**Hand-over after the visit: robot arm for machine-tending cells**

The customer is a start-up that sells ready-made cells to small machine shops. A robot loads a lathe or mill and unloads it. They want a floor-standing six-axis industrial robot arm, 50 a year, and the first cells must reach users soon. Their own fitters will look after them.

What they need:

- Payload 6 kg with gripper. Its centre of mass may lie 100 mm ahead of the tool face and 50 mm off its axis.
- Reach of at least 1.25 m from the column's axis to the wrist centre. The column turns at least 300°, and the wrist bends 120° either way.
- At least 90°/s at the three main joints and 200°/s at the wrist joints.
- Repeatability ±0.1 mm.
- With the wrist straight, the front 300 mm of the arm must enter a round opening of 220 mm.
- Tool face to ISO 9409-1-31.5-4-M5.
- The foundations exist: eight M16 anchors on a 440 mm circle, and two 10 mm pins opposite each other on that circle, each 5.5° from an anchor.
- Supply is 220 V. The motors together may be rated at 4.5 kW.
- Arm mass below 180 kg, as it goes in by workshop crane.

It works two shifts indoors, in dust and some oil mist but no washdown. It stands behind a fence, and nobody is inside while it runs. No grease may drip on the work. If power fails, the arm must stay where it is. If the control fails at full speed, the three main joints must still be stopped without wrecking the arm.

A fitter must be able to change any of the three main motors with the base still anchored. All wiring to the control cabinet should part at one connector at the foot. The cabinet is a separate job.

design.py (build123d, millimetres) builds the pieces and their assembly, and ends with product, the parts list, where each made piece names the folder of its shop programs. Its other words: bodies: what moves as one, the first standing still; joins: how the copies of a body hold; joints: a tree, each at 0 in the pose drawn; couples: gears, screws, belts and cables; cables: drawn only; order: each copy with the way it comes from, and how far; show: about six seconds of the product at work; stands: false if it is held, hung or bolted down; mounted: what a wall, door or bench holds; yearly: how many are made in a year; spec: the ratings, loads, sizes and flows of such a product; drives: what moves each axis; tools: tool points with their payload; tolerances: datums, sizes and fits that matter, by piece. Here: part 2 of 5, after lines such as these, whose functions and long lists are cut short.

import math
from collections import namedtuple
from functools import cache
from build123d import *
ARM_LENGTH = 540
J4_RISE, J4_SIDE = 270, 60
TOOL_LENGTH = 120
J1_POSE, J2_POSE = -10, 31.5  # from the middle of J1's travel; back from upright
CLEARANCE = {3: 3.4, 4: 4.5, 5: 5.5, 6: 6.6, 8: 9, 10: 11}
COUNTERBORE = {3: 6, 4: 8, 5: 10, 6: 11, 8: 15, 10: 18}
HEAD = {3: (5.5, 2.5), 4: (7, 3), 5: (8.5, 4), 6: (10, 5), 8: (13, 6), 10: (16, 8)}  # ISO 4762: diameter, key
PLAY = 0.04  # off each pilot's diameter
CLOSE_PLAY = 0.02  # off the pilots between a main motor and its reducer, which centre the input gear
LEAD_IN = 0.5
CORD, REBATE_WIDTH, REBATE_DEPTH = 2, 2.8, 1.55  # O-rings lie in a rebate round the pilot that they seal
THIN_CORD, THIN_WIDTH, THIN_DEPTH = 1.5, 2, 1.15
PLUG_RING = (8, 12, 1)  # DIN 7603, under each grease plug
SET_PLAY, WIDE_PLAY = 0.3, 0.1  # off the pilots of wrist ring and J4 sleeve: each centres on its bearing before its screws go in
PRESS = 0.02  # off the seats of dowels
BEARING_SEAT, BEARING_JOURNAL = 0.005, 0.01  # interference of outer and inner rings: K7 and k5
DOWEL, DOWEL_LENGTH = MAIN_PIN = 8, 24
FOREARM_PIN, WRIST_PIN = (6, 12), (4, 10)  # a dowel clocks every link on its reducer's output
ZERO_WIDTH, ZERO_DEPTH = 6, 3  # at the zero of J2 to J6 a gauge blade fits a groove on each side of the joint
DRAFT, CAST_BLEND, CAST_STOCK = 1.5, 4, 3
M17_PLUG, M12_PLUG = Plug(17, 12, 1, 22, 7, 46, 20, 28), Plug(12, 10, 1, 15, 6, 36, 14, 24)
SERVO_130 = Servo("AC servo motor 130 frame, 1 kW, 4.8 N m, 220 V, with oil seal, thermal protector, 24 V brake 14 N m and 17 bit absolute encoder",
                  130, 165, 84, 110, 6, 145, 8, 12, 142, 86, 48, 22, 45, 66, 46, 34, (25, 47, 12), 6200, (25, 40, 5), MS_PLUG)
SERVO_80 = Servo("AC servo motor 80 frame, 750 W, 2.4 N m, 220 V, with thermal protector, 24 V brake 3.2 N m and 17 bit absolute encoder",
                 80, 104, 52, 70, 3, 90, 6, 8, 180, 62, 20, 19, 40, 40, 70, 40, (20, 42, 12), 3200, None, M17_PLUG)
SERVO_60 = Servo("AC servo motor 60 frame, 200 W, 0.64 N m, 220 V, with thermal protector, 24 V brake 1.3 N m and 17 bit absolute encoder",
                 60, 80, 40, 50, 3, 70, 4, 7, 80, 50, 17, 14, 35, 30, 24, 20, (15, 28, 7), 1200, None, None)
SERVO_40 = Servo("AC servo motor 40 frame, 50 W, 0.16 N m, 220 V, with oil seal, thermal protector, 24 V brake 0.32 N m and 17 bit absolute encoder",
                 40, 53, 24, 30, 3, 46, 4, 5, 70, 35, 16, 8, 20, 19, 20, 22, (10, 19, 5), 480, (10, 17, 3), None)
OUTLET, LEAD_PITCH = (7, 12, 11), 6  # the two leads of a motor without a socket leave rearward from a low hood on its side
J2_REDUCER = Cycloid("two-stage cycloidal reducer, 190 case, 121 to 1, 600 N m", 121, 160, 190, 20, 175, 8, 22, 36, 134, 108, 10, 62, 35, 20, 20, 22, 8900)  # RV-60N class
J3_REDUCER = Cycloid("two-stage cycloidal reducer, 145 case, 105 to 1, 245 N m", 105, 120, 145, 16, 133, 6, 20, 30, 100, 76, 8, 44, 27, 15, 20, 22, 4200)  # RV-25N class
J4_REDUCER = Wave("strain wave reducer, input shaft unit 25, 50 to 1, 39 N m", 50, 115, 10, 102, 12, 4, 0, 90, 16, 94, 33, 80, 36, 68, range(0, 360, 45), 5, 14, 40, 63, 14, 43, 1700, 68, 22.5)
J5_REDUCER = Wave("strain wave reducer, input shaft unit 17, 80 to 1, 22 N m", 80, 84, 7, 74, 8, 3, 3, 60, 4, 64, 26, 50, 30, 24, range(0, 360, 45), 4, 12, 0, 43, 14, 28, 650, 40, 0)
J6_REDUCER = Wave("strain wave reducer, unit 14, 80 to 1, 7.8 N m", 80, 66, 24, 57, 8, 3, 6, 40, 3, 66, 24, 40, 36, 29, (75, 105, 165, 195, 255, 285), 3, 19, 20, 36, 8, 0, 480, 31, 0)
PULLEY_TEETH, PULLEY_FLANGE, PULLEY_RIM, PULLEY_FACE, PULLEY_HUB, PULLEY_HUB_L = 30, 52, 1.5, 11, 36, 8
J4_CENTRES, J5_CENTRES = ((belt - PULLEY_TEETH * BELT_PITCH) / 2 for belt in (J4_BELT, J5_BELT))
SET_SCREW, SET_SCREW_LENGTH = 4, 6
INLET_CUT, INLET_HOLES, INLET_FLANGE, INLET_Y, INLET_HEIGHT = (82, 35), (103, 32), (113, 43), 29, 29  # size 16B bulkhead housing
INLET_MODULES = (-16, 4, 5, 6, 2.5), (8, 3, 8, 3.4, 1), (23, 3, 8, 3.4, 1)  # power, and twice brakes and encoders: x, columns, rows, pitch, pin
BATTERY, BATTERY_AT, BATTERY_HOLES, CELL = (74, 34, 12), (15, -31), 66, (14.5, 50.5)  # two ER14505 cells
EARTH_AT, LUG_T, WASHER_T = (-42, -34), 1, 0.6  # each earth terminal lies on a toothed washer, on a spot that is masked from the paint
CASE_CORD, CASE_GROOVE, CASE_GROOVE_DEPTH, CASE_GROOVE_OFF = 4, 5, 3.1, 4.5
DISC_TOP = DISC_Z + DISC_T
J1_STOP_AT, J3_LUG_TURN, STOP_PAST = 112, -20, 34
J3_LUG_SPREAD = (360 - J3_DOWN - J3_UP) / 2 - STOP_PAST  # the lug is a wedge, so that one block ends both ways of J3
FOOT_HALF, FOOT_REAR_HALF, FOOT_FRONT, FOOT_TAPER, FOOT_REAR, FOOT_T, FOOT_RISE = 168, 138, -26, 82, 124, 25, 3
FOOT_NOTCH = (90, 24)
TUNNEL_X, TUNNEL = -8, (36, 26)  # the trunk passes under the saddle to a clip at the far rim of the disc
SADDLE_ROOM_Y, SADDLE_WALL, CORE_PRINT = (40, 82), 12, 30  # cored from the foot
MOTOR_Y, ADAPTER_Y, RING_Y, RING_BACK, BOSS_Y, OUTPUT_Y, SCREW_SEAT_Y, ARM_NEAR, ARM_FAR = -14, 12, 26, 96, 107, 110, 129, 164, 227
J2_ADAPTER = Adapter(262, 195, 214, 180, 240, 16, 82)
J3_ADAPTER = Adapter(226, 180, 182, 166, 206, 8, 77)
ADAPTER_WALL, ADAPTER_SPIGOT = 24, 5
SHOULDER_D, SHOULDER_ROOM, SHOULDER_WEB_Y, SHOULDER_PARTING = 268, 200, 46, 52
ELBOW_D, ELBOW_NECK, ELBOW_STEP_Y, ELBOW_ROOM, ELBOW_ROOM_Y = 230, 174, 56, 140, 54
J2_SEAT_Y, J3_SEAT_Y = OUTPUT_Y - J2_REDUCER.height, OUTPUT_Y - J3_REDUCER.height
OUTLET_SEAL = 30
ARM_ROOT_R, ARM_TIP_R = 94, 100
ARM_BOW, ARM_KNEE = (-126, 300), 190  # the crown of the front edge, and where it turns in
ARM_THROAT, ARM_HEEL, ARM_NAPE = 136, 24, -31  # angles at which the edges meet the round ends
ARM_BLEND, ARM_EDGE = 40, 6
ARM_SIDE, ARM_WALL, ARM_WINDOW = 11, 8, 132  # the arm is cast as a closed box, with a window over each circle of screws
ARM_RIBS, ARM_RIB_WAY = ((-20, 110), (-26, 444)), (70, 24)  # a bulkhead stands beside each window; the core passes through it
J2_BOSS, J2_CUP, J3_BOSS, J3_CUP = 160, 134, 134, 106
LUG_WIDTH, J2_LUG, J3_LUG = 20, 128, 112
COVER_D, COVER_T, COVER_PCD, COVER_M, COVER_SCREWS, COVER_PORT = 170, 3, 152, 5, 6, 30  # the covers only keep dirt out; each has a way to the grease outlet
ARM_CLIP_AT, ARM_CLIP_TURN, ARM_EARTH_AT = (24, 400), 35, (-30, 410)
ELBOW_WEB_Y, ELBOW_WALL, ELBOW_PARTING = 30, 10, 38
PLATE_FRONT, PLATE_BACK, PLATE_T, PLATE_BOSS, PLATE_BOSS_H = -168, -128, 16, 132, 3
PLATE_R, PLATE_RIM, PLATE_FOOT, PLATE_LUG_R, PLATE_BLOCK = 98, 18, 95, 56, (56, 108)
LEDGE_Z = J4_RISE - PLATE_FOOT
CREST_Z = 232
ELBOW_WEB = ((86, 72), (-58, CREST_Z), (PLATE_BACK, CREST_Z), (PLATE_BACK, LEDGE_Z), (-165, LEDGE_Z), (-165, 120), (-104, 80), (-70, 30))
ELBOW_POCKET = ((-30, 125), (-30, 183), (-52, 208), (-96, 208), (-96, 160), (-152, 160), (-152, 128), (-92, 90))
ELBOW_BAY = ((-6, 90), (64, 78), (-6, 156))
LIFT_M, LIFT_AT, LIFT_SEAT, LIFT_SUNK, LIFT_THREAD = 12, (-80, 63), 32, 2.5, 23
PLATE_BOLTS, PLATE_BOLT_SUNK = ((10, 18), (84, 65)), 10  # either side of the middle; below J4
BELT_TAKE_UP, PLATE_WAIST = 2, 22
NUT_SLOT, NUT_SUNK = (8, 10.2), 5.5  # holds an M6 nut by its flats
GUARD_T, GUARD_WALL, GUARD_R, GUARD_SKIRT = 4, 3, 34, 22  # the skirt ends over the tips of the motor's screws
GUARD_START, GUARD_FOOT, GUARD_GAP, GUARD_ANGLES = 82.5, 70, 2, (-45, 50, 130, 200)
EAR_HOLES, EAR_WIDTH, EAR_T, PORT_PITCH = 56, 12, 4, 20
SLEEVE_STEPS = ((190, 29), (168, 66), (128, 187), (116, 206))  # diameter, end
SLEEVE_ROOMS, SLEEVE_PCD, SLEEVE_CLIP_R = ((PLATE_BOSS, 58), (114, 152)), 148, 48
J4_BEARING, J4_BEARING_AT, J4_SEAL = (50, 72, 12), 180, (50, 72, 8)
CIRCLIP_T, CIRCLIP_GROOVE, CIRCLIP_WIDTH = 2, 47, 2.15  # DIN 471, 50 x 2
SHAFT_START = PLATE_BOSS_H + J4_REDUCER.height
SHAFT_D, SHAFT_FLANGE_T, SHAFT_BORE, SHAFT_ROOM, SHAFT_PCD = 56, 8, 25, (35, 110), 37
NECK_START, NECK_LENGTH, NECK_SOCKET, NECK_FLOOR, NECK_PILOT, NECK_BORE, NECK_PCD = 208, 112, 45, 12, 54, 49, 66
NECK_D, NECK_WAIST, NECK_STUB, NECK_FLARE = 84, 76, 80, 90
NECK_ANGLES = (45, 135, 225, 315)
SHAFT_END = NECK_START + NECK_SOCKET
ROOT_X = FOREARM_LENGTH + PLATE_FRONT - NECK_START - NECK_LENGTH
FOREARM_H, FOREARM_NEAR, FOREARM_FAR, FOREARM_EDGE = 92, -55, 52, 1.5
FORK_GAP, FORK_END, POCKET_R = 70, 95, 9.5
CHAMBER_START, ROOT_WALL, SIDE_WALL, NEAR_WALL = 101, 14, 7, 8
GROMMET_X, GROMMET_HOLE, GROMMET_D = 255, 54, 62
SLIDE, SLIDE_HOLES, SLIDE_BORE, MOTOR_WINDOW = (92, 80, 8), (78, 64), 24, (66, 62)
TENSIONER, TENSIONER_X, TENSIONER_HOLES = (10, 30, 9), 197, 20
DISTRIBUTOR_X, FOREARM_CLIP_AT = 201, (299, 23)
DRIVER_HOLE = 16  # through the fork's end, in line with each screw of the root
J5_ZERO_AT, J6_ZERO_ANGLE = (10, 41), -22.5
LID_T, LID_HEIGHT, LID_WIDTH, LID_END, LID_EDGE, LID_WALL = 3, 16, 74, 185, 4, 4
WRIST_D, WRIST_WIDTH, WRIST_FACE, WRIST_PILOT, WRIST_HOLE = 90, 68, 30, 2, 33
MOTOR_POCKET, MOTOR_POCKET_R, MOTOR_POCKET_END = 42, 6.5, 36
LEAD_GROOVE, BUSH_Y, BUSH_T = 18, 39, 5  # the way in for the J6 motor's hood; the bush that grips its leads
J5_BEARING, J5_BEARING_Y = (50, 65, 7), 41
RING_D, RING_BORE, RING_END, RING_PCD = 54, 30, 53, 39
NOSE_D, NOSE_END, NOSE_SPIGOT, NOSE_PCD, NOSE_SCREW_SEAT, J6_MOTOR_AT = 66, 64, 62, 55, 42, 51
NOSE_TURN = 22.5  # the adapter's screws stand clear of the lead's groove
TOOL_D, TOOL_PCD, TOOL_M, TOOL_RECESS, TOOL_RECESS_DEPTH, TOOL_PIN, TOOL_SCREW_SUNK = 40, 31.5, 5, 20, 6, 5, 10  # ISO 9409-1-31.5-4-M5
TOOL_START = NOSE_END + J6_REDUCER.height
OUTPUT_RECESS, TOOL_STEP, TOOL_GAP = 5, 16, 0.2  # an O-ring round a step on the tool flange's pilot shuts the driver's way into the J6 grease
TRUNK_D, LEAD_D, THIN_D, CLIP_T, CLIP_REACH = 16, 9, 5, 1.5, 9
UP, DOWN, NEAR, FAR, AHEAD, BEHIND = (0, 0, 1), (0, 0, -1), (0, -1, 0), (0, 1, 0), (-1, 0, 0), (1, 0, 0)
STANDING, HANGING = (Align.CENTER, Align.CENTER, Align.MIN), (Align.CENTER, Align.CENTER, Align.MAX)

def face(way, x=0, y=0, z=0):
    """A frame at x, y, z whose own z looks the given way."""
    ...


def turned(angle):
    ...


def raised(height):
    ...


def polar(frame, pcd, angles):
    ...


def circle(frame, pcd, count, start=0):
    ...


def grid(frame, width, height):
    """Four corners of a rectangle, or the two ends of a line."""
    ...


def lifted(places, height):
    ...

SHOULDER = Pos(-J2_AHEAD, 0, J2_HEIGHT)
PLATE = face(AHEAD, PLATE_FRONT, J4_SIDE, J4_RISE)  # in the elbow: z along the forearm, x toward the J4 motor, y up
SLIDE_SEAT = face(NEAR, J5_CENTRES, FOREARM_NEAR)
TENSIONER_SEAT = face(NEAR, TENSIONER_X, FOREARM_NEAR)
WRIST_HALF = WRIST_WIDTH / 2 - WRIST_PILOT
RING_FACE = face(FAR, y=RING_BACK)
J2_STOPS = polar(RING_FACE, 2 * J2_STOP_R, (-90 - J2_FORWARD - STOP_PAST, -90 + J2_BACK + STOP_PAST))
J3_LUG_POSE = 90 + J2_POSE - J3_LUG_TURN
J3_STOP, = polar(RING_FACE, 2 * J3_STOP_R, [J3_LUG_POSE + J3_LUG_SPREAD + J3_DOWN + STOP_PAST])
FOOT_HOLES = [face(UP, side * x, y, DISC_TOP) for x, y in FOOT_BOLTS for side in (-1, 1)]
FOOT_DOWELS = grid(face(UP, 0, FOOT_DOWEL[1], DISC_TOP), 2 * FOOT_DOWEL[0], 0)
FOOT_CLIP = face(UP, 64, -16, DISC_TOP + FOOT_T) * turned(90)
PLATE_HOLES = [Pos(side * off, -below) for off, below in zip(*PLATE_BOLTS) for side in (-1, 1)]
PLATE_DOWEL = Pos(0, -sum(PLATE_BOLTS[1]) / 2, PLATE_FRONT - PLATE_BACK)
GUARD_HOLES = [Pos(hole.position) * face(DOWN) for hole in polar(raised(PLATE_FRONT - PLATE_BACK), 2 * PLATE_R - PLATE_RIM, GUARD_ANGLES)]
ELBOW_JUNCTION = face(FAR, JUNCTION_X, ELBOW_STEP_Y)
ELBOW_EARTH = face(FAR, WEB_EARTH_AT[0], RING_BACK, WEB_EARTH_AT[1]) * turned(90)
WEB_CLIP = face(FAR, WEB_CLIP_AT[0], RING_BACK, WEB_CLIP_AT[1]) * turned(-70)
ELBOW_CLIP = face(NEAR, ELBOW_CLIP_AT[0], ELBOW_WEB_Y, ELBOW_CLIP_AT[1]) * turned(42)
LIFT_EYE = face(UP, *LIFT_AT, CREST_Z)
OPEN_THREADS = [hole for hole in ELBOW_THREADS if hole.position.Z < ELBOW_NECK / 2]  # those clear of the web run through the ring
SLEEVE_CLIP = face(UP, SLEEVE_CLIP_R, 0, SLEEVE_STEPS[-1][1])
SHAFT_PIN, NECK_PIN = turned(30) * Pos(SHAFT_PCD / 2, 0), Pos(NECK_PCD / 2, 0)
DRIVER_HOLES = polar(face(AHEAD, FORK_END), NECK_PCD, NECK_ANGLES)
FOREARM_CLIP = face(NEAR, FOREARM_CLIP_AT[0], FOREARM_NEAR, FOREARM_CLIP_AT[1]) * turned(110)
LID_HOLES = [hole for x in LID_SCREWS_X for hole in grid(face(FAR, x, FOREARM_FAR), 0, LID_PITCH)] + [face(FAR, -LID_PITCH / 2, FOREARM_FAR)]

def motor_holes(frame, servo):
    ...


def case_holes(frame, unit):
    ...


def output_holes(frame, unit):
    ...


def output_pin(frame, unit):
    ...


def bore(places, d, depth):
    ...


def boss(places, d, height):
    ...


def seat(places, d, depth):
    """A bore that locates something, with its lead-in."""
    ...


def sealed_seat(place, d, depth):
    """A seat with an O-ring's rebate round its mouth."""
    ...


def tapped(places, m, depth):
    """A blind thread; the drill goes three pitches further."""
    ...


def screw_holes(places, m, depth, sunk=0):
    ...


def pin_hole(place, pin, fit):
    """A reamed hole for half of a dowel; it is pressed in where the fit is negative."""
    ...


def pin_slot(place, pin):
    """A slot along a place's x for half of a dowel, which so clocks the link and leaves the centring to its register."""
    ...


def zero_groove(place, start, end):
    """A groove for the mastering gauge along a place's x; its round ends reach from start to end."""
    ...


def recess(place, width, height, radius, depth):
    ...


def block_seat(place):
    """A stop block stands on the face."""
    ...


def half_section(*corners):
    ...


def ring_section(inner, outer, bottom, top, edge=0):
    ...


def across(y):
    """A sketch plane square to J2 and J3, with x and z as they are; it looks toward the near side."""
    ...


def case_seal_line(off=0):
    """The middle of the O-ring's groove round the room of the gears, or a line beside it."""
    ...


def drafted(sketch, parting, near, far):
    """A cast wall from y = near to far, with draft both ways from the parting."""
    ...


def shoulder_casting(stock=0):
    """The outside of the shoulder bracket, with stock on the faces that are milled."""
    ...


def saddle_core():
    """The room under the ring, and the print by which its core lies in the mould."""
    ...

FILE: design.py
def level_edges(builder, y):
    return [e for e in builder.edges() if all(abs((e @ t).Y - y) < 0.01 for t in (0, 0.5, 1))]


def inside_corner(builder, edge):
    one, other = [side.normal_at(edge @ 0.5) for side in builder.faces() if edge in side.edges()]
    return one.dot(other) < 0.98 and builder.part.is_inside(edge @ 0.5 + (one - other).normalized() * 0.3)


def cycloid_seat(frame, unit, adapter, seat_y, room, room_y):
    """The bores and threads of a joint ring: the reducer from the far side, its motor adapter from the near side."""
    near, rim = frame * face(NEAR, y=RING_Y), frame * face(FAR, y=seat_y)
    bore(frame * face(FAR, y=RING_BACK), unit.flange + 4, RING_BACK - seat_y)
    sealed_seat(rim, unit.body, seat_y - room_y)
    sealed_seat(near, adapter.spigot, ADAPTER_SPIGOT + 1)
    bore(near, room, room_y - RING_Y)
    tapped(case_holes(rim, unit), unit.m, 17)
    tapped(circle(near, adapter.pcd, adapter.count, 180 / adapter.count), 8, 18)


J2_ZERO = SHOULDER * RING_FACE * turned(-90), J2_REDUCER.flange / 2 - ZERO_WIDTH, SHOULDER_D / 2 + ZERO_WIDTH  # the arm upright


def make_shoulder_bracket():
    with BuildPart() as bracket:
        add(shoulder_casting())
        add(saddle_core(), mode=Mode.SUBTRACT)
        with BuildSketch(Plane.XY.offset(DISC_TOP + FOOT_T)):  # milled strips under the screw heads
            for edge, align in zip((RING_Y, RING_BACK), (Align.MAX, Align.MIN)):
                with Locations((0, edge)):
                    Rectangle(3 * FOOT_HALF, FOOT_HALF, align=(Align.CENTER, align))
        extrude(amount=3 * FOOT_RISE, mode=Mode.SUBTRACT)
        with BuildSketch(Plane.XY.offset(DISC_TOP)):  # way for the harness
            with Locations((0, FOOT_NOTCH[1])):
                RectangleRounded(FOOT_NOTCH[0], FOOT_HALF, 15, align=(Align.CENTER, Align.MAX))
        extrude(amount=FOOT_T, mode=Mode.SUBTRACT)
        with Locations((TUNNEL_X, 0, DISC_TOP)):
            Box(TUNNEL[0], 3 * FOOT_REAR, TUNNEL[1], align=STANDING, mode=Mode.SUBTRACT)
        bore(face(DOWN, z=DISC_TOP) * raised(FOOT_T), 4 * FOOT_HALF, FOOT_T)
        cycloid_seat(SHOULDER, J2_REDUCER, J2_ADAPTER, J2_SEAT_Y, SHOULDER_ROOM, SHOULDER_WEB_Y)
        for stop in J2_STOPS:
            block_seat(SHOULDER * stop)
        zero_groove(*J2_ZERO)
        screw_holes(lifted(FOOT_HOLES, FOOT_T), 10, FOOT_T)
        seat(FOOT_DOWELS[0] * face(DOWN), DOWEL + PRESS, FOOT_T)
        with BuildSketch(Plane(FOOT_DOWELS[1])):  # the second dowel only clocks the bracket
            SlotCenterToCenter(2, DOWEL + PLAY)
        extrude(amount=DOWEL_LENGTH / 2 + 3, mode=Mode.SUBTRACT)
        bore(FOOT_CLIP, 5, FOOT_T)
    return bracket.part


def adapter_section(adapter):
    """z runs from the motor's face toward the reducer."""
    flange_z, ring_z, pilot_r, spigot_r = ADAPTER_Y - MOTOR_Y, RING_Y - MOTOR_Y, SERVO_130.pilot / 2, (adapter.spigot - CLOSE_PLAY) / 2
    return ((pilot_r + REBATE_WIDTH, 0), (adapter.boss / 2, 0, 3), (adapter.boss / 2, flange_z), (adapter.flange / 2, flange_z, 1.5), (adapter.flange / 2, ring_z, LEAD_IN),
            (spigot_r, ring_z), (spigot_r, ring_z + ADAPTER_SPIGOT, 1), (adapter.room / 2, ring_z + ADAPTER_SPIGOT, LEAD_IN), (adapter.room / 2, ADAPTER_WALL),
            (pilot_r, ADAPTER_WALL), (pilot_r, REBATE_DEPTH, LEAD_IN), (pilot_r + REBATE_WIDTH, REBATE_DEPTH))


def grease_inlet(adapter):
    return face(DOWN, 0, -adapter.plug)


def motor_adapter(adapter):
    with BuildPart() as disc:
        revolve(half_section(*adapter_section(adapter)), Axis.Z)
        screw_holes(circle(face(DOWN, z=ADAPTER_Y - MOTOR_Y), adapter.pcd, adapter.count, 180 / adapter.count), 8, RING_Y - ADAPTER_Y)
        tapped(motor_holes(face(DOWN), SERVO_130), SERVO_130.m, 15)
        bore(grease_inlet(adapter), 8, ADAPTER_WALL)
    return disc.part


def make_shoulder_adapter():
    return motor_adapter(J2_ADAPTER)


def make_elbow_adapter():
    return motor_adapter(J3_ADAPTER)


# ================================================================ Upper arm
@cache
def arm_outline():
    """The bowed outline at the far face, between two round ends; the front runs into the tip without a corner."""
    crown, station = ARM_BOW
    bow_r = ((ARM_LENGTH - station) ** 2 + crown ** 2 - ARM_TIP_R ** 2) / (2 * (-crown - ARM_TIP_R))
    tip, centre = Vector(0, ARM_LENGTH), Vector(bow_r + crown, station)
    top = tip + (tip - centre).normalized() * ARM_TIP_R
    knee = Vector(centre.X - math.sqrt(bow_r ** 2 - (station - ARM_KNEE) ** 2), ARM_KNEE)
    throat, heel = (Vector(ARM_ROOT_R, 0).rotate(Axis.Z, angle) for angle in (ARM_THROAT, ARM_HEEL))
    nape = tip + Vector(ARM_TIP_R, 0).rotate(Axis.Z, ARM_NAPE)
    with BuildSketch() as outline:
        with BuildLine():
            bow = ThreePointArc(top, ARM_BOW, knee)
            TangentArc(knee, throat, tangent=bow % 1)
            root = ThreePointArc(throat, (0, -ARM_ROOT_R), heel)
            TangentArc(heel, nape, tangent=root % 1)
            ThreePointArc(nape, tip + Vector(0, ARM_TIP_R), top)
        make_face()
        fillet([outline.vertices().sort_by_distance(corner)[0] for corner in (throat, nape)], ARM_BLEND)
    return outline.sketch.face()


def inset(outline, distance):
    return Face(Wire([Edge.make_three_point_arc(arc @ 0, arc @ 0.5, arc @ 1) for arc in outline.outer_wire().offset_2d(-distance).edges()]))


ArmEnd = namedtuple("ArmEnd", "frame unit boss cup lug lug_angle spread")
ARM_ENDS = (ArmEnd(Location(), J2_REDUCER, J2_BOSS, J2_CUP, J2_LUG, 90, 0), ArmEnd(raised(ARM_LENGTH), J3_REDUCER, J3_BOSS, J3_CUP, J3_LUG, J3_LUG_TURN - 90, J3_LUG_SPREAD))
ARM_ZEROS = [(end.frame * face(NEAR, y=BOSS_Y) * turned(end.lug_angle), end.boss / 2, end.lug + ZERO_WIDTH) for end in ARM_ENDS]
ARM_SLOTS = [output_pin(end.frame * face(FAR, y=OUTPUT_Y), end.unit) * face(DOWN) for end in ARM_ENDS]
COVER_SEATS = [end.frame * face(FAR, y=ARM_FAR) for end in ARM_ENDS]
COVER_HOLES = [hole for place in COVER_SEATS for hole in circle(place, COVER_PCD, COVER_SCREWS, 90)]
ARM_CLIP = face(FAR, ARM_CLIP_AT[0], ARM_FAR, ARM_CLIP_AT[1]) * turned(-ARM_CLIP_TURN)
COVER_CLIP = COVER_HOLES[COVER_SCREWS] * turned(-90) * raised(COVER_T)  # it shares a screw with the upper cover
ARM_EARTH = face(FAR, ARM_EARTH_AT[0], ARM_FAR, ARM_EARTH_AT[1]) * turned(60)


@cache
def arm_outside(stock=0):
    """The arm as its pattern has it, drafted from the far face, with stock on the faces that are milled."""
    with BuildPart() as outside:
        extrude(across(ARM_FAR + stock) * arm_outline(), ARM_FAR + stock - ARM_NEAR, dir=NEAR, taper=DRAFT)
        fillet(outside.faces().sort_by(Axis.Y)[0].edges(), ARM_EDGE)
        for end in ARM_ENDS:
            half = Vector(end.lug, (LUG_WIDTH + 3) / 2)
            root, tip = Vector(end.boss / 4, half.Y).rotate(Axis.Z, end.spread), half.rotate(Axis.Z, end.spread)
            with BuildSketch(Plane(end.frame * face(NEAR, y=ARM_NEAR))) as hub:  # a boss with the lug that meets the stops
                with Locations(turned(end.lug_angle)):
                    Circle(end.boss / 2)
                    Polygon((root.X, -root.Y), (tip.X, -tip.Y), (tip.X, tip.Y), (root.X, root.Y), align=None)
                fillet(hub.vertices(), 6)
            extrude(amount=ARM_NEAR - BOSS_Y + stock, taper=DRAFT)
        fillet([e for e in level_edges(outside, ARM_NEAR) if inside_corner(outside, e)], CAST_BLEND)
    return outside.part


@cache
def arm_core():
    """The three bays of the box, a cup over each circle of screws, and the prints that reach out through the windows."""
    inside, slope = ARM_FAR - ARM_WALL, math.tan(math.radians(DRAFT))
    depth, length = ARM_NEAR + ARM_WALL - SCREW_SEAT_Y - 1, ARM_WALL + CAST_STOCK + CORE_PRINT
    with BuildSketch() as bays:
        add(inset(arm_outline(), ARM_SIDE))
        with Locations(*ARM_RIBS):
            Rectangle(ARM_LENGTH, ARM_WALL, mode=Mode.SUBTRACT)
        fillet([v for rib in bays.edges().filter_by(GeomType.LINE) for v in rib.vertices()], 2 * CAST_BLEND)
    with BuildSketch() as way:
        SlotOverall(*ARM_RIB_WAY)
    with BuildPart() as core:
        extrude(across(inside) * bays.sketch, inside - ARM_NEAR - ARM_WALL, dir=NEAR, taper=DRAFT)
        fillet(level_edges(core, inside) + level_edges(core, ARM_NEAR + ARM_WALL), CAST_BLEND)
        for x, z in ARM_RIBS:
            extrude(Pos(x, (ARM_NEAR + ARM_FAR) / 2, z) * way.sketch, ARM_WALL, both=True)
        for end in ARM_ENDS:
            with Locations(end.frame * face(FAR, y=SCREW_SEAT_Y + 2)):
                Cone(end.cup / 2, end.cup / 2 + depth * slope, depth, align=STANDING)
            with Locations(end.frame * face(FAR, y=inside)):
                Cone(ARM_WINDOW / 2, ARM_WINDOW / 2 - length * slope, length, align=STANDING)
        fillet(level_edges(core, SCREW_SEAT_Y + 2), 3)
    return core.part


def make_upper_arm():
    with BuildPart() as arm:
        add(arm_outside())
        add(arm_core(), mode=Mode.SUBTRACT)
        for end, unit, *_ in ARM_ENDS:
            floor = end * face(FAR, y=SCREW_SEAT_Y + 2)
            seat(end * face(NEAR, y=BOSS_Y), unit.output, OUTPUT_Y - BOSS_Y)
            bore(end * face(NEAR, y=OUTPUT_Y), OUTLET_SEAL + 2 * REBATE_WIDTH, REBATE_DEPTH)
            screw_holes(output_holes(floor, unit), unit.out_m, SCREW_SEAT_Y + 2 - BOSS_Y, 2)
            bore(floor, COUNTERBORE[10], 2)  # grease outlet
            bore(floor, 8, SCREW_SEAT_Y + 2 - BOSS_Y)
        for slot, groove in zip(ARM_SLOTS, ARM_ZEROS):
            pin_slot(slot, MAIN_PIN)
            zero_groove(*groove)
        bore(COVER_HOLES, COVER_M, ARM_WALL)
        bore([ARM_CLIP, ARM_EARTH], 5, ARM_WALL)
    return arm.part


def make_arm_cover():
    with BuildPart() as cover:
        boss(Location(), COVER_D, COVER_T)
        screw_holes(circle(raised(COVER_T), COVER_PCD, COVER_SCREWS, 90), COVER_M, COVER_T)
        bore(raised(COVER_T), COVER_PORT, COVER_T)
    return cover.part


# ================================================================ Elbow
@cache
def elbow_casting(stock=0):
    """Ring, neck and slanted web, with stock on the faces that are milled."""
    corners = [(x - CAST_STOCK * (x == PLATE_BACK), z + CAST_STOCK * (z == LEDGE_Z)) for x, z in ELBOW_WEB]
    with BuildSketch() as web:
        Polygon(*corners, align=None)
        fillet([v for v in web.vertices() if v.Y < LEDGE_Z or v.X > PLATE_BACK + 1], 12)
    with BuildSketch() as ring:
        Circle(ELBOW_D / 2)
    with BuildSketch() as pocket:
        Polygon(*ELBOW_POCKET, align=None)
        fillet(pocket.vertices(), 10)
    with BuildSketch() as bay:
        Polygon(*ELBOW_BAY, align=None)
        fillet(bay.vertices(), 2 * CAST_BLEND)
    with BuildPart() as casting:
        drafted(ring.sketch, ELBOW_PARTING, RING_Y - stock, ELBOW_STEP_Y)
        with Locations(face(FAR, y=ELBOW_STEP_Y)):
            Cone(ELBOW_NECK / 2, ELBOW_NECK / 2 - 0.8, RING_BACK - ELBOW_STEP_Y + stock, align=STANDING)
        fillet([e for e in level_edges(casting, ELBOW_STEP_Y) if inside_corner(casting, e)], CAST_BLEND)
        drafted(web.sketch, ELBOW_PARTING, ELBOW_WEB_Y, RING_BACK + stock)
        extrude(across(ELBOW_WEB_Y + ELBOW_WALL) * pocket.sketch, RING_BACK - ELBOW_WEB_Y, dir=FAR, taper=-DRAFT, mode=Mode.SUBTRACT)
        fillet(level_edges(casting, ELBOW_WEB_Y + ELBOW_WALL), CAST_BLEND)
        room = Solid.extrude_taper(across(RING_BACK + stock) * bay.face(), Vector(NEAR) * (RING_BACK + stock - ELBOW_STEP_Y), DRAFT)
        add(room.fillet(CAST_BLEND, room.faces().sort_by(Axis.Y)[0].edges()), mode=Mode.SUBTRACT)
    return casting.part


J3_ZERO = RING_FACE * turned(J3_LUG_POSE - J2_POSE), J3_REDUCER.flange / 2 - ZERO_WIDTH, ELBOW_NECK / 2 + ZERO_WIDTH  # the forearm square to the upper arm


def make_elbow_housing():
    with BuildPart() as housing:
        add(elbow_casting())
        with Locations((PLATE_BACK, J4_SIDE, LEDGE_Z)):  # milled seat of the J4 plate
            Box(PLATE_R, PLATE_R, PLATE_R, align=(Align.MAX, Align.CENTER, Align.MIN), mode=Mode.SUBTRACT)
        cycloid_seat(Location(), J3_REDUCER, J3_ADAPTER, J3_SEAT_Y, ELBOW_ROOM, ELBOW_ROOM_Y)
        bore(OPEN_THREADS, 8, ELBOW_STEP_Y - RING_Y)
        bore(LIFT_EYE, LIFT_SEAT, LIFT_SUNK)
        bore(LIFT_EYE, LIFT_M, LIFT_SUNK + LIFT_THREAD)
        block_seat(J3_STOP)
        zero_groove(*J3_ZERO)
        tapped(grid(ELBOW_JUNCTION, 0, EAR_HOLES), 4, 10)
        tapped([ELBOW_CLIP, WEB_CLIP, ELBOW_EARTH], 5, 12)
        tapped([PLATE * hole * raised(PLATE_FRONT - PLATE_BACK) for hole in PLATE_HOLES], 10, 22)
        seat(PLATE * PLATE_DOWEL, DOWEL - PRESS, DOWEL_LENGTH / 2 + 3)
    return housing.part


def make_j4_plate():
    """z runs along the forearm from the front face, x toward the motor's lug."""
    depth = PLATE_BACK - PLATE_FRONT
    with BuildSketch() as outline:
        with Locations(turned(-90)):
            Circle(PLATE_R)
        with Locations((0, -PLATE_FOOT)):
            Rectangle(2 * PLATE_R, PLATE_R, align=(Align.CENTER, Align.MAX), mode=Mode.SUBTRACT)
        Rectangle(*PLATE_BLOCK, align=(Align.CENTER, Align.MIN))
        fillet([v for v in outline.vertices() if 0 < v.Y < PLATE_BLOCK[1] - 1], POCKET_R)
    with BuildSketch() as lobes:  # the round plate and the motor's lug, with the waist between them
        Circle(PLATE_R)
        with Locations((J4_CENTRES, 0)):
            Circle(PLATE_LUG_R)
        fillet([v for v in lobes.vertices() if abs(v.Y) > 1], PLATE_WAIST)
    with BuildPart() as plate:
        extrude(outline.sketch, -depth)
        with BuildSketch(Plane.XY.offset(-depth)) as room:  # room for the pulley, open toward the belt
            Circle(PLATE_R - PLATE_RIM)
            Rectangle(2 * PLATE_R, 110, align=(Align.MIN, Align.CENTER))
            with Locations((0, -55)):
                Rectangle(4 * PLATE_R, PLATE_R, align=(Align.CENTER, Align.MAX), mode=Mode.SUBTRACT)
            fillet([v for v in room.vertices() if v.X < 0], POCKET_R)
        extrude(amount=depth - PLATE_T, mode=Mode.SUBTRACT)
        with BuildSketch():
            add(lobes.sketch)
            Rectangle(2 * J4_CENTRES, 2 * PLATE_LUG_R + 20, align=(Align.MIN, Align.CENTER), mode=Mode.INTERSECT)
        extrude(amount=-PLATE_T)
        revolve(half_section((0, 0), ((PLATE_BOSS - WIDE_PLAY) / 2, 0), ((PLATE_BOSS - WIDE_PLAY) / 2, PLATE_BOSS_H, LEAD_IN), (0, PLATE_BOSS_H)), Axis.Z)
        seat(raised(PLATE_BOSS_H), J4_REDUCER.rear, PLATE_T + PLATE_BOSS_H)
        lug, screw_places = [Pos(J4_CENTRES, 0)], [Pos(hole.position) for hole in motor_holes(Pos(J4_CENTRES, 0), SERVO_80)]
        for places, d, deep in ((lug, SERVO_80.pilot + 0.4, SERVO_80.pilot_h + 1), (lug, PULLEY_FLANGE + 2, PLATE_T), (screw_places, CLEARANCE[SERVO_80.m], PLATE_T)):
            with BuildSketch():  # the motor slides to tension its belt
                with Locations(places):
                    SlotCenterToCenter(2 * BELT_TAKE_UP, d)
            extrude(amount=-deep, mode=Mode.SUBTRACT)
        with BuildSketch(Plane.XY.offset(-PLATE_T)):
            with Locations(screw_places):
                SlotCenterToCenter(*NUT_SLOT)
        extrude(amount=NUT_SUNK, mode=Mode.SUBTRACT)
        tapped(case_holes(raised(PLATE_BOSS_H), J4_REDUCER), J4_REDUCER.m, 12)
        tapped(circle(Location(), SLEEVE_PCD, 6), 8, PLATE_T + 1)
        screw_holes(lifted(PLATE_HOLES, PLATE_BOSS_H), 10, depth + PLATE_BOSS_H, PLATE_BOLT_SUNK + PLATE_BOSS_H)
        seat(PLATE_DOWEL * face(DOWN), DOWEL + PRESS, DOWEL_LENGTH / 2 + 3)
        tapped(GUARD_HOLES, 4, 10)
    return plate.part


def make_belt_guard():
    """In the J4 plate's frame: a lid on its rim, and a skirt round the motor's pulley."""
    back, crest = PLATE_FRONT - PLATE_BACK, CREST_Z - J4_RISE
    with BuildSketch() as outline:
        Circle(PLATE_R)
        with Locations((J4_CENTRES / 2, 0)):
            SlotCenterToCenter(J4_CENTRES, 2 * GUARD_R)
        fillet([v for v in outline.vertices() if abs(v.Y) > 1 and v.X < PLATE_R], PLATE_WAIST)
    with BuildPart() as guard:
        with BuildSketch(Plane.XY.offset(back)):
            add(outline.sketch)
            with Locations((0, -GUARD_FOOT)):
                Rectangle(2 * PLATE_R, PLATE_R, align=(Align.CENTER, Align.MAX), mode=Mode.SUBTRACT)
            with Locations((J4_SIDE - (ELBOW_WEB_Y + RING_BACK) / 2, crest + GUARD_GAP)):  # it stands astride the elbow's web
                RectangleRounded(RING_BACK - ELBOW_WEB_Y + 3 * GUARD_GAP, PLATE_R, 6.5, align=(Align.CENTER, Align.MAX), mode=Mode.SUBTRACT)
        extrude(amount=-GUARD_T)
        with BuildSketch(Plane.XY.offset(back)):
            add(outline.sketch)
            offset(amount=-GUARD_WALL, mode=Mode.SUBTRACT)
            with Locations((GUARD_START, 0)):
                Rectangle(J4_CENTRES, 2 * PLATE_R, align=(Align.MIN, Align.CENTER), mode=Mode.INTERSECT)
        extrude(amount=GUARD_SKIRT)
        with BuildSketch(Plane.XY.offset(back)):  # clear of hubs and shaft ends
            with Locations((J4_CENTRES / 2, 0)):
                SlotCenterToCenter(J4_CENTRES + 2 * BELT_TAKE_UP, PULLEY_FLANGE)
        extrude(amount=-GUARD_GAP, mode=Mode.SUBTRACT)
        screw_holes(lifted(GUARD_HOLES, GUARD_T), 4, GUARD_T)
    return guard.part


SLEEVE_END = SLEEVE_STEPS[-1][1]
SLEEVE_SECTION = (
    (PLATE_BOSS / 2, 0, 1),
    *[corner for (d, end), start in zip(SLEEVE_STEPS, (0, *[step[1] for step in SLEEVE_STEPS])) for corner in ((d / 2, start), (d / 2, end, 1.5))],
    ((J4_BEARING[1] - BEARING_SEAT) / 2, SLEEVE_END, 1), ((J4_BEARING[1] - BEARING_SEAT) / 2, J4_BEARING_AT - 1), (J4_BEARING[1] / 2 - 3, J4_BEARING_AT - 1),
    (J4_BEARING[1] / 2 - 3, SLEEVE_ROOMS[1][1]), (SLEEVE_ROOMS[1][0] / 2, SLEEVE_ROOMS[1][1]), (SLEEVE_ROOMS[1][0] / 2, SLEEVE_ROOMS[0][1]), (PLATE_BOSS / 2, SLEEVE_ROOMS[0][1]))
SLEEVE_ZERO = raised(SLEEVE_END) * turned(90), J4_BEARING[1] / 2 + 3, SLEEVE_STEPS[-1][0] / 2 + ZERO_WIDTH


def make_j4_sleeve():
    with BuildPart() as sleeve:
        revolve(half_section(*SLEEVE_SECTION), Axis.Z)
        screw_holes(circle(raised(SLEEVE_STEPS[1][1]), SLEEVE_PCD, 6), 8, SLEEVE_STEPS[1][1])
        tapped(SLEEVE_CLIP, 5, 12)
        zero_groove(*SLEEVE_ZERO)
    return sleeve.part


SHAFT_GROOVE = J4_BEARING_AT + J4_BEARING[2]
JOURNAL_R, NECK_JOURNAL_R = (J4_BEARING[0] + BEARING_JOURNAL) / 2, (J4_BEARING[0] - PLAY) / 2
SHAFT_SECTION = (
    (SHAFT_ROOM[0] / 2, SHAFT_START - 2), ((J4_REDUCER.pilot - PLAY) / 2, SHAFT_START - 2, LEAD_IN), ((J4_REDUCER.pilot - PLAY) / 2, SHAFT_START),
    (J4_REDUCER.output / 2, SHAFT_START, LEAD_IN), (J4_REDUCER.output / 2, SHAFT_START + SHAFT_FLANGE_T, LEAD_IN), (SHAFT_D / 2, SHAFT_START + SHAFT_FLANGE_T),
    (SHAFT_D / 2, J4_BEARING_AT, LEAD_IN), (JOURNAL_R, J4_BEARING_AT), (JOURNAL_R, SHAFT_GROOVE), (CIRCLIP_GROOVE / 2, SHAFT_GROOVE),
    (CIRCLIP_GROOVE / 2, SHAFT_GROOVE + CIRCLIP_WIDTH), (NECK_JOURNAL_R, SHAFT_GROOVE + CIRCLIP_WIDTH), (NECK_JOURNAL_R, SHAFT_END, 1), (SHAFT_BORE / 2, SHAFT_END),
    (SHAFT_BORE / 2, SHAFT_START + SHAFT_ROOM[1]), (SHAFT_ROOM[0] / 2, SHAFT_START + SHAFT_ROOM[1]))
SHAFT_SLOT = output_pin(raised(SHAFT_START), J4_REDUCER) * face(DOWN)


def make_j4_shaft():
    with BuildPart() as shaft:
        revolve(half_section(*SHAFT_SECTION), Axis.Z)
        screw_holes(output_holes(raised(SHAFT_START + SHAFT_FLANGE_T), J4_REDUCER), J4_REDUCER.out_m, SHAFT_FLANGE_T)
        tapped(circle(raised(SHAFT_END), SHAFT_PCD, 6), 6, 15)
        pin_slot(SHAFT_SLOT, FOREARM_PIN)
        pin_hole(SHAFT_PIN * raised(SHAFT_END), FOREARM_PIN, -PRESS)
    return shaft.part


NECK_WEB = NECK_SOCKET + NECK_FLOOR

NECK_SECTION = (
    (J4_BEARING[0] / 2, 0, 1), (NECK_D / 2, 0, 1.5), (NECK_D / 2, NECK_WEB), (NECK_WAIST / 2, NECK_WEB), (NECK_WAIST / 2, NECK_WEB + 6), (NECK_STUB / 2, NECK_WEB + 6),
    (NECK_STUB / 2, NECK_LENGTH - 18), (NECK_FLARE / 2, NECK_LENGTH - 3), (NECK_FLARE / 2, NECK_LENGTH), ((NECK_PILOT - PLAY) / 2, NECK_LENGTH),
    ((NECK_PILOT - PLAY) / 2, NECK_LENGTH + 4, LEAD_IN), (NECK_BORE / 2, NECK_LENGTH + 4), (NECK_BORE / 2, NECK_WEB), (SHAFT_BORE / 2, NECK_WEB),
    (SHAFT_BORE / 2, NECK_SOCKET), (J4_BEARING[0] / 2, NECK_SOCKET))
NECK_ZERO = face(DOWN) * turned(-90), NECK_D / 2 - 8, NECK_D / 2 + ZERO_WIDTH


def make_forearm_neck():
    with BuildPart() as neck:
        revolve(half_section(*NECK_SECTION), Axis.Z)
        screw_holes(circle(raised(NECK_WEB), SHAFT_PCD, 6), 6, NECK_FLOOR)
        tapped(polar(raised(NECK_LENGTH), NECK_PCD, NECK_ANGLES), 8, 18)
        pin_hole(SHAFT_PIN * face(DOWN, z=NECK_SOCKET), FOREARM_PIN, PRESS)
        pin_hole(NECK_PIN * raised(NECK_LENGTH), FOREARM_PIN, -PRESS)
        zero_groove(*NECK_ZERO)
    return neck.part


# ================================================================ Forearm and wrist
def tongue(height, end, corner=0):
    """A side view that is round about J5 and runs back to x = end."""
    with BuildSketch() as outline:
        Circle(height / 2)
        Rectangle(end, height, align=(Align.MIN, Align.CENTER))
        if corner:
            fillet(outline.vertices().group_by(Axis.X)[-1], corner)
    return outline.sketch


CHEEK_ZERO = face(UP, J5_ZERO_AT[0], 0, FOREARM_H / 2) * turned(90), FORK_GAP / 2 - ZERO_WIDTH, FOREARM_FAR + ZERO_WIDTH
WRIST_ZERO = face(FAR, J5_ZERO_AT[0], WRIST_WIDTH / 2) * turned(-90), J5_ZERO_AT[1] - ZERO_WIDTH / 2, WRIST_D / 2 + ZERO_WIDTH


def make_forearm():
    near, far, inside = face(NEAR, y=FOREARM_NEAR), face(FAR, y=FOREARM_FAR), FOREARM_NEAR + NEAR_WALL
    with BuildPart() as forearm:
        extrude(across(FOREARM_FAR) * tongue(FOREARM_H, ROOT_X), FOREARM_FAR - FOREARM_NEAR, dir=NEAR)
        chamfer([e for e in forearm.faces().sort_by(Axis.Y)[0].edges() if e.center().X < ROOT_X - 1], FOREARM_EDGE)
        with BuildSketch():  # fork
            with Locations((FORK_END, 0)):
                RectangleRounded(2 * FORK_END, FORK_GAP, POCKET_R, align=(Align.MAX, Align.CENTER))
        extrude(amount=FOREARM_H, both=True, mode=Mode.SUBTRACT)
        with BuildSketch(across(inside)):  # motor chamber
            with Locations((CHAMBER_START, 0)):
                RectangleRounded(ROOT_X - ROOT_WALL - CHAMBER_START, FOREARM_H - 2 * SIDE_WALL, POCKET_R, align=(Align.MIN, Align.CENTER))
        extrude(amount=inside - FOREARM_FAR, mode=Mode.SUBTRACT)
        with BuildSketch(Plane(SLIDE_SEAT)):
            RectangleRounded(*MOTOR_WINDOW, 6.5)
            RectangleRounded(SERVO_60.side / 2 + OUTLET[0] + 3, 2 * OUTLET[1], 6.5, align=(Align.MIN, Align.CENTER))  # lets the motor's hood pass
        extrude(amount=-NEAR_WALL, mode=Mode.SUBTRACT)
        seat(near, J5_REDUCER.body, FOREARM_H / 2)
        seat(far, J5_BEARING[1] - BEARING_SEAT, FOREARM_H / 2)
        bore(face(NEAR, GROMMET_X, FOREARM_NEAR), GROMMET_HOLE, NEAR_WALL)
        seat(face(BEHIND, ROOT_X), NECK_PILOT, ROOT_WALL)
        screw_holes(polar(face(BEHIND, ROOT_X), NECK_PCD, NECK_ANGLES), 8, ROOT_WALL)
        pin_hole(face(BEHIND, ROOT_X) * NECK_PIN, FOREARM_PIN, PRESS)
        bore(lifted(DRIVER_HOLES, POCKET_R), DRIVER_HOLE, CHAMBER_START - FORK_END + 2 * POCKET_R)
        zero_groove(*CHEEK_ZERO)
        tapped(case_holes(near, J5_REDUCER), J5_REDUCER.m, 10)
        tapped(grid(SLIDE_SEAT, *SLIDE_HOLES), 4, 10)
        bore(grid(TENSIONER_SEAT, 0, TENSIONER_HOLES) + grid(face(NEAR, DISTRIBUTOR_X, FOREARM_NEAR), 0, EAR_HOLES), 4, NEAR_WALL)
        tapped(FOREARM_CLIP, 5, 12)
        tapped(LID_HOLES, 3, 8)
    return forearm.part


def make_forearm_cover():
    with BuildPart() as cover:
        extrude(across(FOREARM_FAR) * tongue(LID_WIDTH, LID_END, 12), LID_HEIGHT, dir=FAR)
        chamfer(cover.faces().sort_by(Axis.Y)[-1].edges(), LID_EDGE)
        extrude(across(FOREARM_FAR) * tongue(FOREARM_H, ROOT_X), LID_T, dir=FAR)
        room = tongue(LID_WIDTH - 3 * LID_WALL, LID_END - 1.5 * LID_WALL, POCKET_R)  # way for the J6 leads
        extrude(across(FOREARM_FAR) * room, LID_HEIGHT - LID_WALL, dir=FAR, mode=Mode.SUBTRACT)
        screw_holes(lifted(LID_HOLES, LID_T), 3, LID_T)
    return cover.part


def make_motor_slide():
    with BuildPart() as slide:
        with BuildSketch():
            RectangleRounded(*SLIDE[:2], 7)
            with GridLocations(*SLIDE_HOLES, 2, 2):
                SlotCenterToCenter(2 * BELT_TAKE_UP, CLEARANCE[4], mode=Mode.SUBTRACT)
        extrude(amount=SLIDE[2])
        seat(face(DOWN), SERVO_60.pilot, SERVO_60.pilot_h + 1)
        bore(face(DOWN), SLIDE_BORE, SLIDE[2])
        bore(motor_holes(face(DOWN), SERVO_60), SERVO_60.m, SLIDE[2])
        tapped(face(BEHIND, SLIDE[0] / 2, 0, SLIDE[2] / 2), 4, 11)
    return slide.part


def make_tension_block():
    with BuildPart() as block:
        Box(*TENSIONER, align=STANDING)
        screw_holes(grid(raised(TENSIONER[2]), 0, TENSIONER_HOLES), 4, TENSIONER[2])
        screw_holes(face(BEHIND, TENSIONER[0] / 2, 0, SLIDE[2] / 2), 4, TENSIONER[0])
    return block.part


def motor_pocket(place, depth):
    recess(place, MOTOR_POCKET, MOTOR_POCKET, MOTOR_POCKET_R, depth)


def make_wrist_body():
    near, far, front = face(NEAR, y=-WRIST_WIDTH / 2), face(FAR, y=WRIST_WIDTH / 2), face(AHEAD, -WRIST_FACE)
    with BuildPart() as body:
        with BuildSketch(Plane.XZ):
            Circle(WRIST_D / 2)
            with Locations((-WRIST_FACE, 0)):
                Rectangle(WRIST_D, WRIST_D, align=(Align.MAX, Align.CENTER), mode=Mode.SUBTRACT)
        extrude(amount=WRIST_WIDTH / 2, both=True)
        motor_pocket(front, WRIST_FACE + MOTOR_POCKET_END)
        recess(front * Pos(-MOTOR_POCKET / 2, 0), 2 * OUTLET[0] + 1, OUTLET[1] + 2, 3.2, LEAD_GROOVE)
        seat(front, NOSE_SPIGOT, WRIST_PILOT + 0.5)
        seat(near, J5_REDUCER.output, WRIST_PILOT)
        seat(far, RING_D, WRIST_PILOT)
        bore(far, WRIST_HOLE, WRIST_WIDTH / 2)
        screw_holes(output_holes(face(FAR), J5_REDUCER), J5_REDUCER.out_m, WRIST_HALF, MOTOR_POCKET / 2 + 5)
        pin_hole(output_pin(face(FAR, y=-WRIST_HALF), J5_REDUCER) * face(DOWN), WRIST_PIN, -PRESS)
        zero_groove(*WRIST_ZERO)
        bore(circle(far, RING_PCD, 4, 45), 3, WRIST_WIDTH / 2)
        tapped(circle(front * raised(-WRIST_PILOT - 0.5), NOSE_PCD, 4, NOSE_TURN), 3, 7)
    return body.part


RING_GROOVE, RING_JOURNAL_R = J5_BEARING_Y + J5_BEARING[2], (J5_BEARING[0] + BEARING_JOURNAL) / 2
RING_SECTION = (
    (RING_BORE / 2, WRIST_HALF, LEAD_IN), ((RING_D - SET_PLAY) / 2, WRIST_HALF, LEAD_IN), ((RING_D - SET_PLAY) / 2, J5_BEARING_Y), (RING_JOURNAL_R, J5_BEARING_Y),
    (RING_JOURNAL_R, RING_GROOVE), (CIRCLIP_GROOVE / 2, RING_GROOVE), (CIRCLIP_GROOVE / 2, RING_GROOVE + CIRCLIP_WIDTH), (RING_JOURNAL_R, RING_GROOVE + CIRCLIP_WIDTH),
    (RING_JOURNAL_R, RING_END, LEAD_IN), (RING_BORE / 2, RING_END, LEAD_IN))


def make_wrist_ring():
    with BuildPart() as ring:
        revolve(half_section(*RING_SECTION), Axis.Z)
        screw_holes(circle(raised(RING_END), RING_PCD, 4, 45), 3, RING_END - WRIST_HALF, RING_END - J5_BEARING_Y)
    return ring.part


NOSE_SECTION = (
    (SERVO_40.pilot / 2, WRIST_FACE - WRIST_PILOT), ((NOSE_SPIGOT - PLAY) / 2, WRIST_FACE - WRIST_PILOT, LEAD_IN), ((NOSE_SPIGOT - PLAY) / 2, WRIST_FACE), (NOSE_D / 2, WRIST_FACE),
    (NOSE_D / 2, NOSE_END, LEAD_IN), (J6_REDUCER.rear / 2 + THIN_WIDTH, NOSE_END), (J6_REDUCER.rear / 2 + THIN_WIDTH, NOSE_END - THIN_DEPTH), (J6_REDUCER.rear / 2, NOSE_END - THIN_DEPTH, LEAD_IN),
    (J6_REDUCER.rear / 2, NOSE_END - J6_REDUCER.rear_h - 0.5), (SERVO_40.pilot / 2, NOSE_END - J6_REDUCER.rear_h - 0.5))
NOSE_ZERO = raised(NOSE_END) * turned(J6_ZERO_ANGLE), NOSE_D / 2 - ZERO_WIDTH, NOSE_D / 2 + ZERO_WIDTH


def make_j6_adapter():
    with BuildPart() as adapter:
        revolve(half_section(*NOSE_SECTION), Axis.Z)
        motor_pocket(face(DOWN, z=WRIST_FACE - WRIST_PILOT), J6_MOTOR_AT - WRIST_FACE + WRIST_PILOT)
        bore(face(DOWN, z=J6_MOTOR_AT), SERVO_40.pilot + 2 * THIN_WIDTH, THIN_DEPTH)  # rebate of the motor's O-ring
        tapped(motor_holes(face(DOWN, z=J6_MOTOR_AT), SERVO_40), SERVO_40.m, 6.2)
        screw_holes(circle(raised(NOSE_END), NOSE_PCD, 4, NOSE_TURN), 3, NOSE_END, NOSE_END - NOSE_SCREW_SEAT)
        tapped(case_holes(raised(NOSE_END) * turned(NOSE_TURN), J6_REDUCER), J6_REDUCER.m, 8)
        zero_groove(*NOSE_ZERO)
    return adapter.part


TOOL_END, TOOL_SHOULDER = TOOL_START - OUTPUT_RECESS + TOOL_GAP, TOOL_START - OUTPUT_RECESS + THIN_DEPTH
TOOL_SECTION = (
    (0, TOOL_END), (TOOL_STEP / 2, TOOL_END), (TOOL_STEP / 2, TOOL_SHOULDER),
    ((J6_REDUCER.pilot - PLAY) / 2, TOOL_SHOULDER, TOOL_GAP), ((J6_REDUCER.pilot - PLAY) / 2, TOOL_START), (TOOL_D / 2, TOOL_START, LEAD_IN),
    (TOOL_D / 2, TOOL_LENGTH, 1), (TOOL_RECESS / 2, TOOL_LENGTH, LEAD_IN), (TOOL_RECESS / 2, TOOL_LENGTH - TOOL_RECESS_DEPTH), (0, TOOL_LENGTH - TOOL_RECESS_DEPTH))
TOOL_ZERO = turned(J6_ZERO_ANGLE) * face(DOWN, z=TOOL_START), TOOL_D / 2 - 4, TOOL_D / 2 + ZERO_WIDTH
TOOL_SLOT = output_pin(raised(TOOL_START), J6_REDUCER) * face(DOWN)


def make_tool_flange():
    tool_face = raised(TOOL_LENGTH)
    with BuildPart() as flange:
        revolve(half_section(*TOOL_SECTION), Axis.Z)
        screw_holes(output_holes(tool_face, J6_REDUCER), J6_REDUCER.out_m, TOOL_LENGTH - TOOL_START, TOOL_SCREW_SUNK)
        tapped(circle(tool_face, TOOL_PCD, 4, 45), TOOL_M, 10)
        seat(circle(tool_face, TOOL_PCD, 1), TOOL_PIN, 8)
        pin_slot(TOOL_SLOT, WRIST_PIN)
        zero_groove(*TOOL_ZERO)
    return flange.part


# ================================================================ Bought parts
@cache
def make_screw(m, length):  # ISO 4762, class 12.9
    head, key_size = HEAD[m]
    with BuildPart() as screw:
        revolve(half_section((0, -length), (m / 2, -length, min(0.12 * m, 0.6)), (m / 2, 0), (head / 2, 0), (head / 2, m, 0.09 * m), (0, m)), Axis.Z)
        with BuildSketch(Plane.XY.offset(m)):
            RegularPolygon(key_size / 2, 6, major_radius=False)
        extrude(amount=-0.55 * m, mode=Mode.SUBTRACT)
    return screw.part


def make_set_screw():  # ISO 4026
    with BuildPart() as screw:
        revolve(half_section((0, -SET_SCREW_LENGTH), (SET_SCREW / 2, -SET_SCREW_LENGTH, 0.48), (SET_SCREW / 2, 0), (0, 0)), Axis.Z)
        with BuildSketch():
            RegularPolygon(SET_SCREW / 4, 6, major_radius=False)
        extrude(amount=-2.34, mode=Mode.SUBTRACT)
    return screw.part


def make_nut():  # ISO 4032 M6
    with BuildPart() as nut:
        with BuildSketch():
            RegularPolygon(5, 6, major_radius=False)
        extrude(amount=5.2)
        revolve(half_section((3, 0), (5.8, 0, 0.7), (5.8, 5.2, 0.7), (3, 5.2)), Axis.Z, mode=Mode.INTERSECT)
    return nut.part


def make_plug_ring():
    with BuildPart() as ring:
        revolve(ring_section(PLUG_RING[0] + 0.2, PLUG_RING[1], 0, PLUG_RING[2]), Axis.Z)
    return ring.part


def make_dowel(d, length):  # ISO 2338
    with BuildPart() as dowel:
        revolve(half_section((0, 0), (d / 2, 0, min(0.1 * d, 0.6)), (d / 2, length, min(0.1 * d, 0.6)), (0, length)), Axis.Z)
    return dowel.part


@cache
def make_o_ring(inside, cord=CORD):
    with BuildPart() as ring:
        Torus((inside + cord) / 2, cord / 2)
    return ring.part


def make_case_ring():
    """An O-ring as it lies in the gear case's groove, against the outer wall."""
    line = case_seal_line((CASE_GROOVE - CASE_CORD) / 2).outer_wire().moved(raised(-CASE_GROOVE_DEPTH / 2))
    with BuildPart() as ring:
        with BuildSketch(Plane(line @ 0, z_dir=line % 0)):
            Circle(CASE_CORD / 2)
        sweep(path=line)
    return ring.part


def make_shaft_seal(shaft, outside, width):  # DIN 3760 A, open toward +z
    r, room = shaft / 2, (outside - shaft) / 2
    case = ((0.9, 0), (1, 0.1), (1, 0.9), (0.9, 1), (0.76, 1), (0.72, 0.28))
    lip = ((0.3, 0.28), (0.27, 0.45), (0.38, 0.7), (0.3, 0.95), (0.23, 0.95), (0, 0.72), (0.2, 0.28), (0.22, 0))
    with BuildPart() as seal:
        revolve(half_section(*[(r + a * room, b * width) for a, b in case], *[(r + a * width, b * width) for a, b in lip]), Axis.Z)
    return seal.part


def make_bearing(inside, outside, width, part="whole"):
    """A ball bearing with its balls drawn as one ring; the "outer" ring keeps the balls."""
    wall, ball = (outside - inside) * 0.14, (outside - inside) * 0.145
    with BuildPart() as bearing:
        with BuildSketch(Plane.XZ):
            for start, name in ((inside / 2, "inner"), (outside / 2 - wall, "outer")):
                if part in (name, "whole"):
                    with Locations((start, 0)):
                        Rectangle(wall, width, align=Align.MIN)
            chamfer(vertices(), 0.3)
            with Locations(((inside + outside) / 4, width / 2)):
                if part == "inner":
                    Circle(ball + 0.05, mode=Mode.SUBTRACT)
                else:
                    Circle(ball)
        revolve(axis=Axis.Z)
    return bearing.part


def make_circlip():  # DIN 471, seated
    with BuildPart() as clip:
        with BuildSketch():
            with Locations((0, -1.2)):
                Circle(CIRCLIP_GROOVE / 2 + 3.9)
            with Locations((0, CIRCLIP_GROOVE / 2)):
                Rectangle(16, 12)
            Circle(CIRCLIP_GROOVE / 2, mode=Mode.SUBTRACT)
            Rectangle(4, CIRCLIP_GROOVE, align=(Align.CENTER, Align.MIN), mode=Mode.SUBTRACT)
            with Locations((-5, CIRCLIP_GROOVE / 2 + 2.8), (5, CIRCLIP_GROOVE / 2 + 2.8)):
                Circle(1.25, mode=Mode.SUBTRACT)
        extrude(amount=CIRCLIP_T)
    return clip.part


def clip_eye(d):
    """Where the cable runs through a P-clip, along its y."""
    return Pos(d / 2 + CLIP_REACH, 0, d / 2 + CLIP_T)


def make_p_clip(d):
    eye = clip_eye(d).position
    with BuildPart() as clip:
        with BuildSketch(Plane.XZ):
            with Locations((-6, 0)):
                Rectangle(eye.X + 6, CLIP_T, align=Align.MIN)
            with Locations((eye.X, eye.Z + 0.05)):
                Circle(d / 2 + CLIP_T)
                Circle(d / 2, mode=Mode.SUBTRACT)
        extrude(amount=6, both=True)
        screw_holes(raised(CLIP_T), 5, CLIP_T)
    return clip.part


def make_buffer(size):  # polyurethane pad on a stop's flank
    with BuildPart() as pad:
        Box(*size, align=STANDING)
        fillet(pad.edges().filter_by(Axis.Z), 2)
    return pad.part


def make_grommet():
    hole_r, lip_r = GROMMET_HOLE / 2, GROMMET_D / 2
    with BuildPart() as grommet:
        revolve(half_section((LEAD_D / 2, -4), (hole_r - 5, -4), (hole_r - 5, -NEAR_WALL - 2), (hole_r + 1.5, -NEAR_WALL - 2, 1), (hole_r + 1.5, -NEAR_WALL), (hole_r, -NEAR_WALL),
                             (hole_r, 0), (lip_r, 0), (lip_r, 2, 1), (hole_r - 3, 2), (hole_r - 6, -2), (LEAD_D / 2 + 3, -2), (LEAD_D / 2 + 2, 2), (LEAD_D / 2, 2)), Axis.Z)
    return grommet.part


def make_blanking_grommet():
    r = COVER_PORT / 2
    with BuildPart() as grommet:
        revolve(half_section((0, 0), (r - 2, 0), (r - 2, -COVER_T - 2), (r + 1.5, -COVER_T - 2, 1), (r + 1.5, -COVER_T), (r, -COVER_T), (r, 0), (r + 3, 0), (r + 3, 1.5, 1), (0, 1.5)), Axis.Z)
    return grommet.part


def make_bung():
    with BuildPart() as bung:
        revolve(ring_section(0, DRIVER_HOLE + 0.3, FORK_END - CHAMBER_START, 0, LEAD_IN), Axis.Z)
        boss(Location(), 5, 5)  # its grip
    return bung.part


def make_lead_bush():
    with BuildPart() as bush:
        revolve(ring_section(0, RING_BORE + 0.3, 0, BUSH_T, LEAD_IN), Axis.Z)
        bore(grid(raised(BUSH_T), 0, LEAD_PITCH), THIN_D, BUSH_T)
    return bush.part


def make_junction(size, ports=None):
    with BuildPart() as junction:
        Box(*size, align=STANDING)
        fillet(junction.edges().filter_by(Axis.Z), 2)
        with BuildSketch():
            SlotCenterToCenter(EAR_HOLES, EAR_WIDTH, rotation=90)
        extrude(amount=EAR_T)
        screw_holes(grid(raised(EAR_T), 0, EAR_HOLES), 4, EAR_T)
        if ports:
            boss(ports, M12_PLUG.socket, M12_PLUG.height)
    return junction.part


def make_inlet():
    with BuildPart() as inlet:
        with BuildSketch():
            RectangleRounded(*INLET_FLANGE, 4)
        extrude(amount=4)
        with BuildSketch():
            RectangleRounded(INLET_CUT[0] + 10, INLET_FLANGE[1], 4)
        extrude(amount=INLET_HEIGHT)
        with BuildSketch(Plane.XY.offset(INLET_HEIGHT)):
            RectangleRounded(*INLET_CUT, 2)
            with Locations((INLET_CUT[0] / 2, INLET_CUT[1] / 2)):  # key
                Rectangle(12, 10, mode=Mode.SUBTRACT)
        extrude(amount=-14, mode=Mode.SUBTRACT)
        for x, columns, rows, pitch, d in INLET_MODULES:
            with Locations((x, 0, INLET_HEIGHT - 14)):
                with GridLocations(pitch, pitch, columns, rows):
                    Cylinder(d / 2, 9, align=STANDING)
        for way in (NEAR, FAR):  # pegs for the hood's levers
            boss(grid(face(way, 0, way[1] * INLET_FLANGE[1] / 2, 18), 54, 0), 6, 4)
        screw_holes(grid(raised(4), *INLET_HOLES), 4, 4)
    return inlet.part


CELLS = [face(BEHIND, -CELL[1] / 2, side * (CELL[0] + 1.5) / 2, BATTERY[2] - 2.5) for side in (-1, 1)]


def make_battery_holder():
    with BuildPart() as holder:
        Box(BATTERY[0], BATTERY[1], 3, align=STANDING)
        Box(CELL[1] + 4, BATTERY[1], BATTERY[2], align=STANDING)
        bore(lifted(CELLS, CELL[1]), *CELL)
        screw_holes(grid(raised(3), BATTERY_HOLES, 0), 3, 3)
    return holder.part


def make_cell():
    with BuildPart() as cell:
        revolve(half_section((0, 0), (CELL[0] / 2, 0, LEAD_IN), (CELL[0] / 2, CELL[1] - 1.5, LEAD_IN), (2.2, CELL[1] - 1.5), (2.2, CELL[1]), (0, CELL[1])), Axis.Z)
    return cell.part


def make_toothed_washer():  # DIN 6797 A, pressed flat
    with BuildPart() as washer:
        with BuildSketch():
            Circle(5)
            Circle(2.65, mode=Mode.SUBTRACT)
            with PolarLocations(5, 8):
                Rectangle(2, 1.2, mode=Mode.SUBTRACT)
        extrude(amount=WASHER_T)
    return washer.part
